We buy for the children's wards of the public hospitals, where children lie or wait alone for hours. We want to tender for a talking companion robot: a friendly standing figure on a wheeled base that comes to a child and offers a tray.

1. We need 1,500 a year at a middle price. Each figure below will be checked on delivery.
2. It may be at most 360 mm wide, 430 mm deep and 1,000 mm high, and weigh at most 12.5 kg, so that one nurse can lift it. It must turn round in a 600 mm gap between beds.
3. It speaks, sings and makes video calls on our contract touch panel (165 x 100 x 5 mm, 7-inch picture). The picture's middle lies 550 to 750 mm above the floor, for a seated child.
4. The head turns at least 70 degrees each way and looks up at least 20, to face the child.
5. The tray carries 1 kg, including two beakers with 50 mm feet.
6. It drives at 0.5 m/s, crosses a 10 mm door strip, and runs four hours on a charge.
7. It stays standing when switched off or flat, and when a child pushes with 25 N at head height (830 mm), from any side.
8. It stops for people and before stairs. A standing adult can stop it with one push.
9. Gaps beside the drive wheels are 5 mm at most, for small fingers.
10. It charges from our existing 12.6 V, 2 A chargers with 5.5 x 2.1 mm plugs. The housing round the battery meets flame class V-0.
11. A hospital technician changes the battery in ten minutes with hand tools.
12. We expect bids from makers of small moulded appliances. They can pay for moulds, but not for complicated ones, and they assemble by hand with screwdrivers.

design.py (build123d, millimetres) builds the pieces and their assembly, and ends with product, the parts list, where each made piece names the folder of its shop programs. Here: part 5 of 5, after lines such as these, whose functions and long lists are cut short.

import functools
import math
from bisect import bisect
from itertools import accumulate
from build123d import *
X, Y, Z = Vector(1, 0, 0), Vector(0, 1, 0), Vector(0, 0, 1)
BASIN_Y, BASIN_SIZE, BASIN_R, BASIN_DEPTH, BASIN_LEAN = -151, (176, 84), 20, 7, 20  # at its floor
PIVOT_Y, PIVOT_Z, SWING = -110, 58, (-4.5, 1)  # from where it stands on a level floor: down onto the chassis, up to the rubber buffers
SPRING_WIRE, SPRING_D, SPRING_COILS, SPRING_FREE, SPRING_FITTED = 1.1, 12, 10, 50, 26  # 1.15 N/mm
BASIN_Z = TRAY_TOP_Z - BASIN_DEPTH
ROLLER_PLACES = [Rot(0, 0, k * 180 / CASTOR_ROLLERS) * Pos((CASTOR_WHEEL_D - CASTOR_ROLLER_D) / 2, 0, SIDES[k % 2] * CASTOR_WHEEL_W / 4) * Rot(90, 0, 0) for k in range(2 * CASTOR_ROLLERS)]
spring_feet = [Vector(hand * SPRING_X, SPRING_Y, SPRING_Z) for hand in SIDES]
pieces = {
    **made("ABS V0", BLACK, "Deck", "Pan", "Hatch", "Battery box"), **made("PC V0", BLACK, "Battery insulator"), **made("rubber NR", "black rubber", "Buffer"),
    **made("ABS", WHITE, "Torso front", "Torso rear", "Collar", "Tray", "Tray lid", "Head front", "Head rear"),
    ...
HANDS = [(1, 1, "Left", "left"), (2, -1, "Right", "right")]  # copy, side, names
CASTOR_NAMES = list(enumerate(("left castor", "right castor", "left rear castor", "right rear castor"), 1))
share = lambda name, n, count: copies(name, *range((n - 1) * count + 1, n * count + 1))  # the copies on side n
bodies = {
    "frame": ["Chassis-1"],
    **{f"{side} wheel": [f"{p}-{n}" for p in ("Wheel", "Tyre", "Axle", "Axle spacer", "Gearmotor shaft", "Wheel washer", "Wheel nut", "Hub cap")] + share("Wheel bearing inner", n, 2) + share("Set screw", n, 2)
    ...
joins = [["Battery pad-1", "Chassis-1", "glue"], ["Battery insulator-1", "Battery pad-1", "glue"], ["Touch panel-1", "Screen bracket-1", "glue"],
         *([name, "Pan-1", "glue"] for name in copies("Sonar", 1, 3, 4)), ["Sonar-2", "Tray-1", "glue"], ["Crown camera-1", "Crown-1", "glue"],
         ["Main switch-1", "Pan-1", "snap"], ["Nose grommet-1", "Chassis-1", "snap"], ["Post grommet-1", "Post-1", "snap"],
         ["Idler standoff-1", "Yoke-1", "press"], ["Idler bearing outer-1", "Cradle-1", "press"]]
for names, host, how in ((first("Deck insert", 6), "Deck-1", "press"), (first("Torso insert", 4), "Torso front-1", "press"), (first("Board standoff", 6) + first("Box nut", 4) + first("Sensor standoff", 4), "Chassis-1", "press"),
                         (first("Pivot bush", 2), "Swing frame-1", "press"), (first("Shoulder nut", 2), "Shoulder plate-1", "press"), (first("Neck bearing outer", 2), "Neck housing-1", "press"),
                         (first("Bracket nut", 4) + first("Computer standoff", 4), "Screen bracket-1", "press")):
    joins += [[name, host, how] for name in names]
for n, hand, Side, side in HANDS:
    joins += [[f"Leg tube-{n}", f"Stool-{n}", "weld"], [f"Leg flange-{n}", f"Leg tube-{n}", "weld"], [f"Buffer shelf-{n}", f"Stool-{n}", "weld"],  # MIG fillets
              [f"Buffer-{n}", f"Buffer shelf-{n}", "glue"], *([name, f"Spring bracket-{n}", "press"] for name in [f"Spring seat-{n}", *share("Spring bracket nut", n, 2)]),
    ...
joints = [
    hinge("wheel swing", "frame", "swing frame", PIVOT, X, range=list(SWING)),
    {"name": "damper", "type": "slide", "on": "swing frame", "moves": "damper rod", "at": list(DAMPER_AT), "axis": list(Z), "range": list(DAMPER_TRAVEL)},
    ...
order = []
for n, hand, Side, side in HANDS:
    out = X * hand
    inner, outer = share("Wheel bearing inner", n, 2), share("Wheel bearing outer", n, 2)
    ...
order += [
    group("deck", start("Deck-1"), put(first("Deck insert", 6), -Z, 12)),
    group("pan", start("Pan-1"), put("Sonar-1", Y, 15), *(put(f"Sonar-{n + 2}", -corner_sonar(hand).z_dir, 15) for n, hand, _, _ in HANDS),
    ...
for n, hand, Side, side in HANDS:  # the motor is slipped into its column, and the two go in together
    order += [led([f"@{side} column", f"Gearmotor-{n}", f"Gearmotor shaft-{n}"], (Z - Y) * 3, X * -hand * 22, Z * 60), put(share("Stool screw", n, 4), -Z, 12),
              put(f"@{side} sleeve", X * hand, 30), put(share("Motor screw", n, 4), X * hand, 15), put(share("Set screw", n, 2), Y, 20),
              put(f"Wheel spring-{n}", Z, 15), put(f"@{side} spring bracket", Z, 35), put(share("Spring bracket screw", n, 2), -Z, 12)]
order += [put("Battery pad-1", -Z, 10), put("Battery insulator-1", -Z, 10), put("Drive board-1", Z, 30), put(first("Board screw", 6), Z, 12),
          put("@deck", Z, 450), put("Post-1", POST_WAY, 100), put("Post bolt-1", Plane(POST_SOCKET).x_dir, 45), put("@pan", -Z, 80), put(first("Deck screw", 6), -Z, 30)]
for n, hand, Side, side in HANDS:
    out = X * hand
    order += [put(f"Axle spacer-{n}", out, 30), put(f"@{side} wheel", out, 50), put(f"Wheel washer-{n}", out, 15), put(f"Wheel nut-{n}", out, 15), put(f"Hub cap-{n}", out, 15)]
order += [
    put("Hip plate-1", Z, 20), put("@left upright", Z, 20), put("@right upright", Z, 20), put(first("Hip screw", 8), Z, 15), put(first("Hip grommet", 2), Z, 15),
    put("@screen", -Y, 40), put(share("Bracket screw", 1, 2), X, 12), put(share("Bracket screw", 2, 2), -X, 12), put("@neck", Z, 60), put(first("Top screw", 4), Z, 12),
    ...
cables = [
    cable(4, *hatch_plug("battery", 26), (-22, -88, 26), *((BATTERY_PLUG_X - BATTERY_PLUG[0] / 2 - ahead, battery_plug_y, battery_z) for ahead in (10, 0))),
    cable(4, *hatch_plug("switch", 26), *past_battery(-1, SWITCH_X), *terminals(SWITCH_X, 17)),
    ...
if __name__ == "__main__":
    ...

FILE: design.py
    product = {
        "name": "Companion robot on a scooter base",
        "yearly": 1500,
        "pieces": pieces,
        "bodies": bodies,
        "joins": joins,
        "joints": joints,
        "stops": [{"joint": "wheel swing", "at": end, "between": ["Swing frame-1", stop]} for end, stop in zip(SWING, ("Chassis-1", "Buffer-1"))],
        "springs": [{"copy": f"Wheel spring-{n}", "from": ["swing frame", list(at)], "to": ["frame", list(at + Z * SPRING_FITTED)]} for n, at in enumerate(spring_feet, 1)],
        "followers": [{"joint": "damper", "between": ["Damper rod-1", "Chassis-1"], "toward": -1}],
        "couples": [{"follows": "pan pinion", "drive": "neck pan", "ratio": -1, "between": ["Pan pinion-1", "Neck gear-1"]}],
        "drives": [
            *[{"joint": f"{side} wheel", "by": [f"Gearmotor-{n}", f"Gearmotor shaft-{n}"], "rated": 1.0, "peak": 2.5, "speed": 360, "brake": False} for n, _, _, side in HANDS],
            {"joint": "neck pan", "by": ["Pan servo-1", "Pan servo spline-1"], "rated": 0.3, "peak": 0.8, "speed": 60, "brake": False},
            {"joint": "neck nod", "by": ["Nod servo-1", "Nod servo horn-1"], "rated": 0.3, "peak": 0.9, "speed": 60, "brake": False},
        ],
        "rolls": {"along": [0, -1, 0], "wheels": [[f"{side} wheel", f"Tyre-{n}"] for n, _, _, side in HANDS]
                  + [[f"{name} roll", f"Castor wheel-{n}", *share("Castor roller", n, len(ROLLER_PLACES))] for n, name in CASTOR_NAMES]},
        "tools": [{"on": "Tray lid-1", "at": [0, BASIN_Y, BASIN_Z], "payload_kg": 1}],
        "carries": [{"on": ["Tray lid-1"], "newtons": 10}],
        "cables": cables,
        "order": order,
        "show": [
            {"light": True, "seconds": 0.3},
            {"move": {"roll": 350}, "seconds": 1.8},
            {"move": {"neck pan": 70, "neck nod": -22}, "seconds": 1.2},
            {"move": {"neck pan": -60, "neck nod": -10, "roll": 250}, "seconds": 1.8},
            {"move": {"neck pan": 0, "neck nod": 6, "roll": 400}, "seconds": 1.2},
            {"move": {"neck nod": 0}, "seconds": 0.4},
        ],
        "spec": {"size": [320, 377, 862], "grams": 10000, "volts": 11.1, "watts": 20, "run_hours": 4},
    }
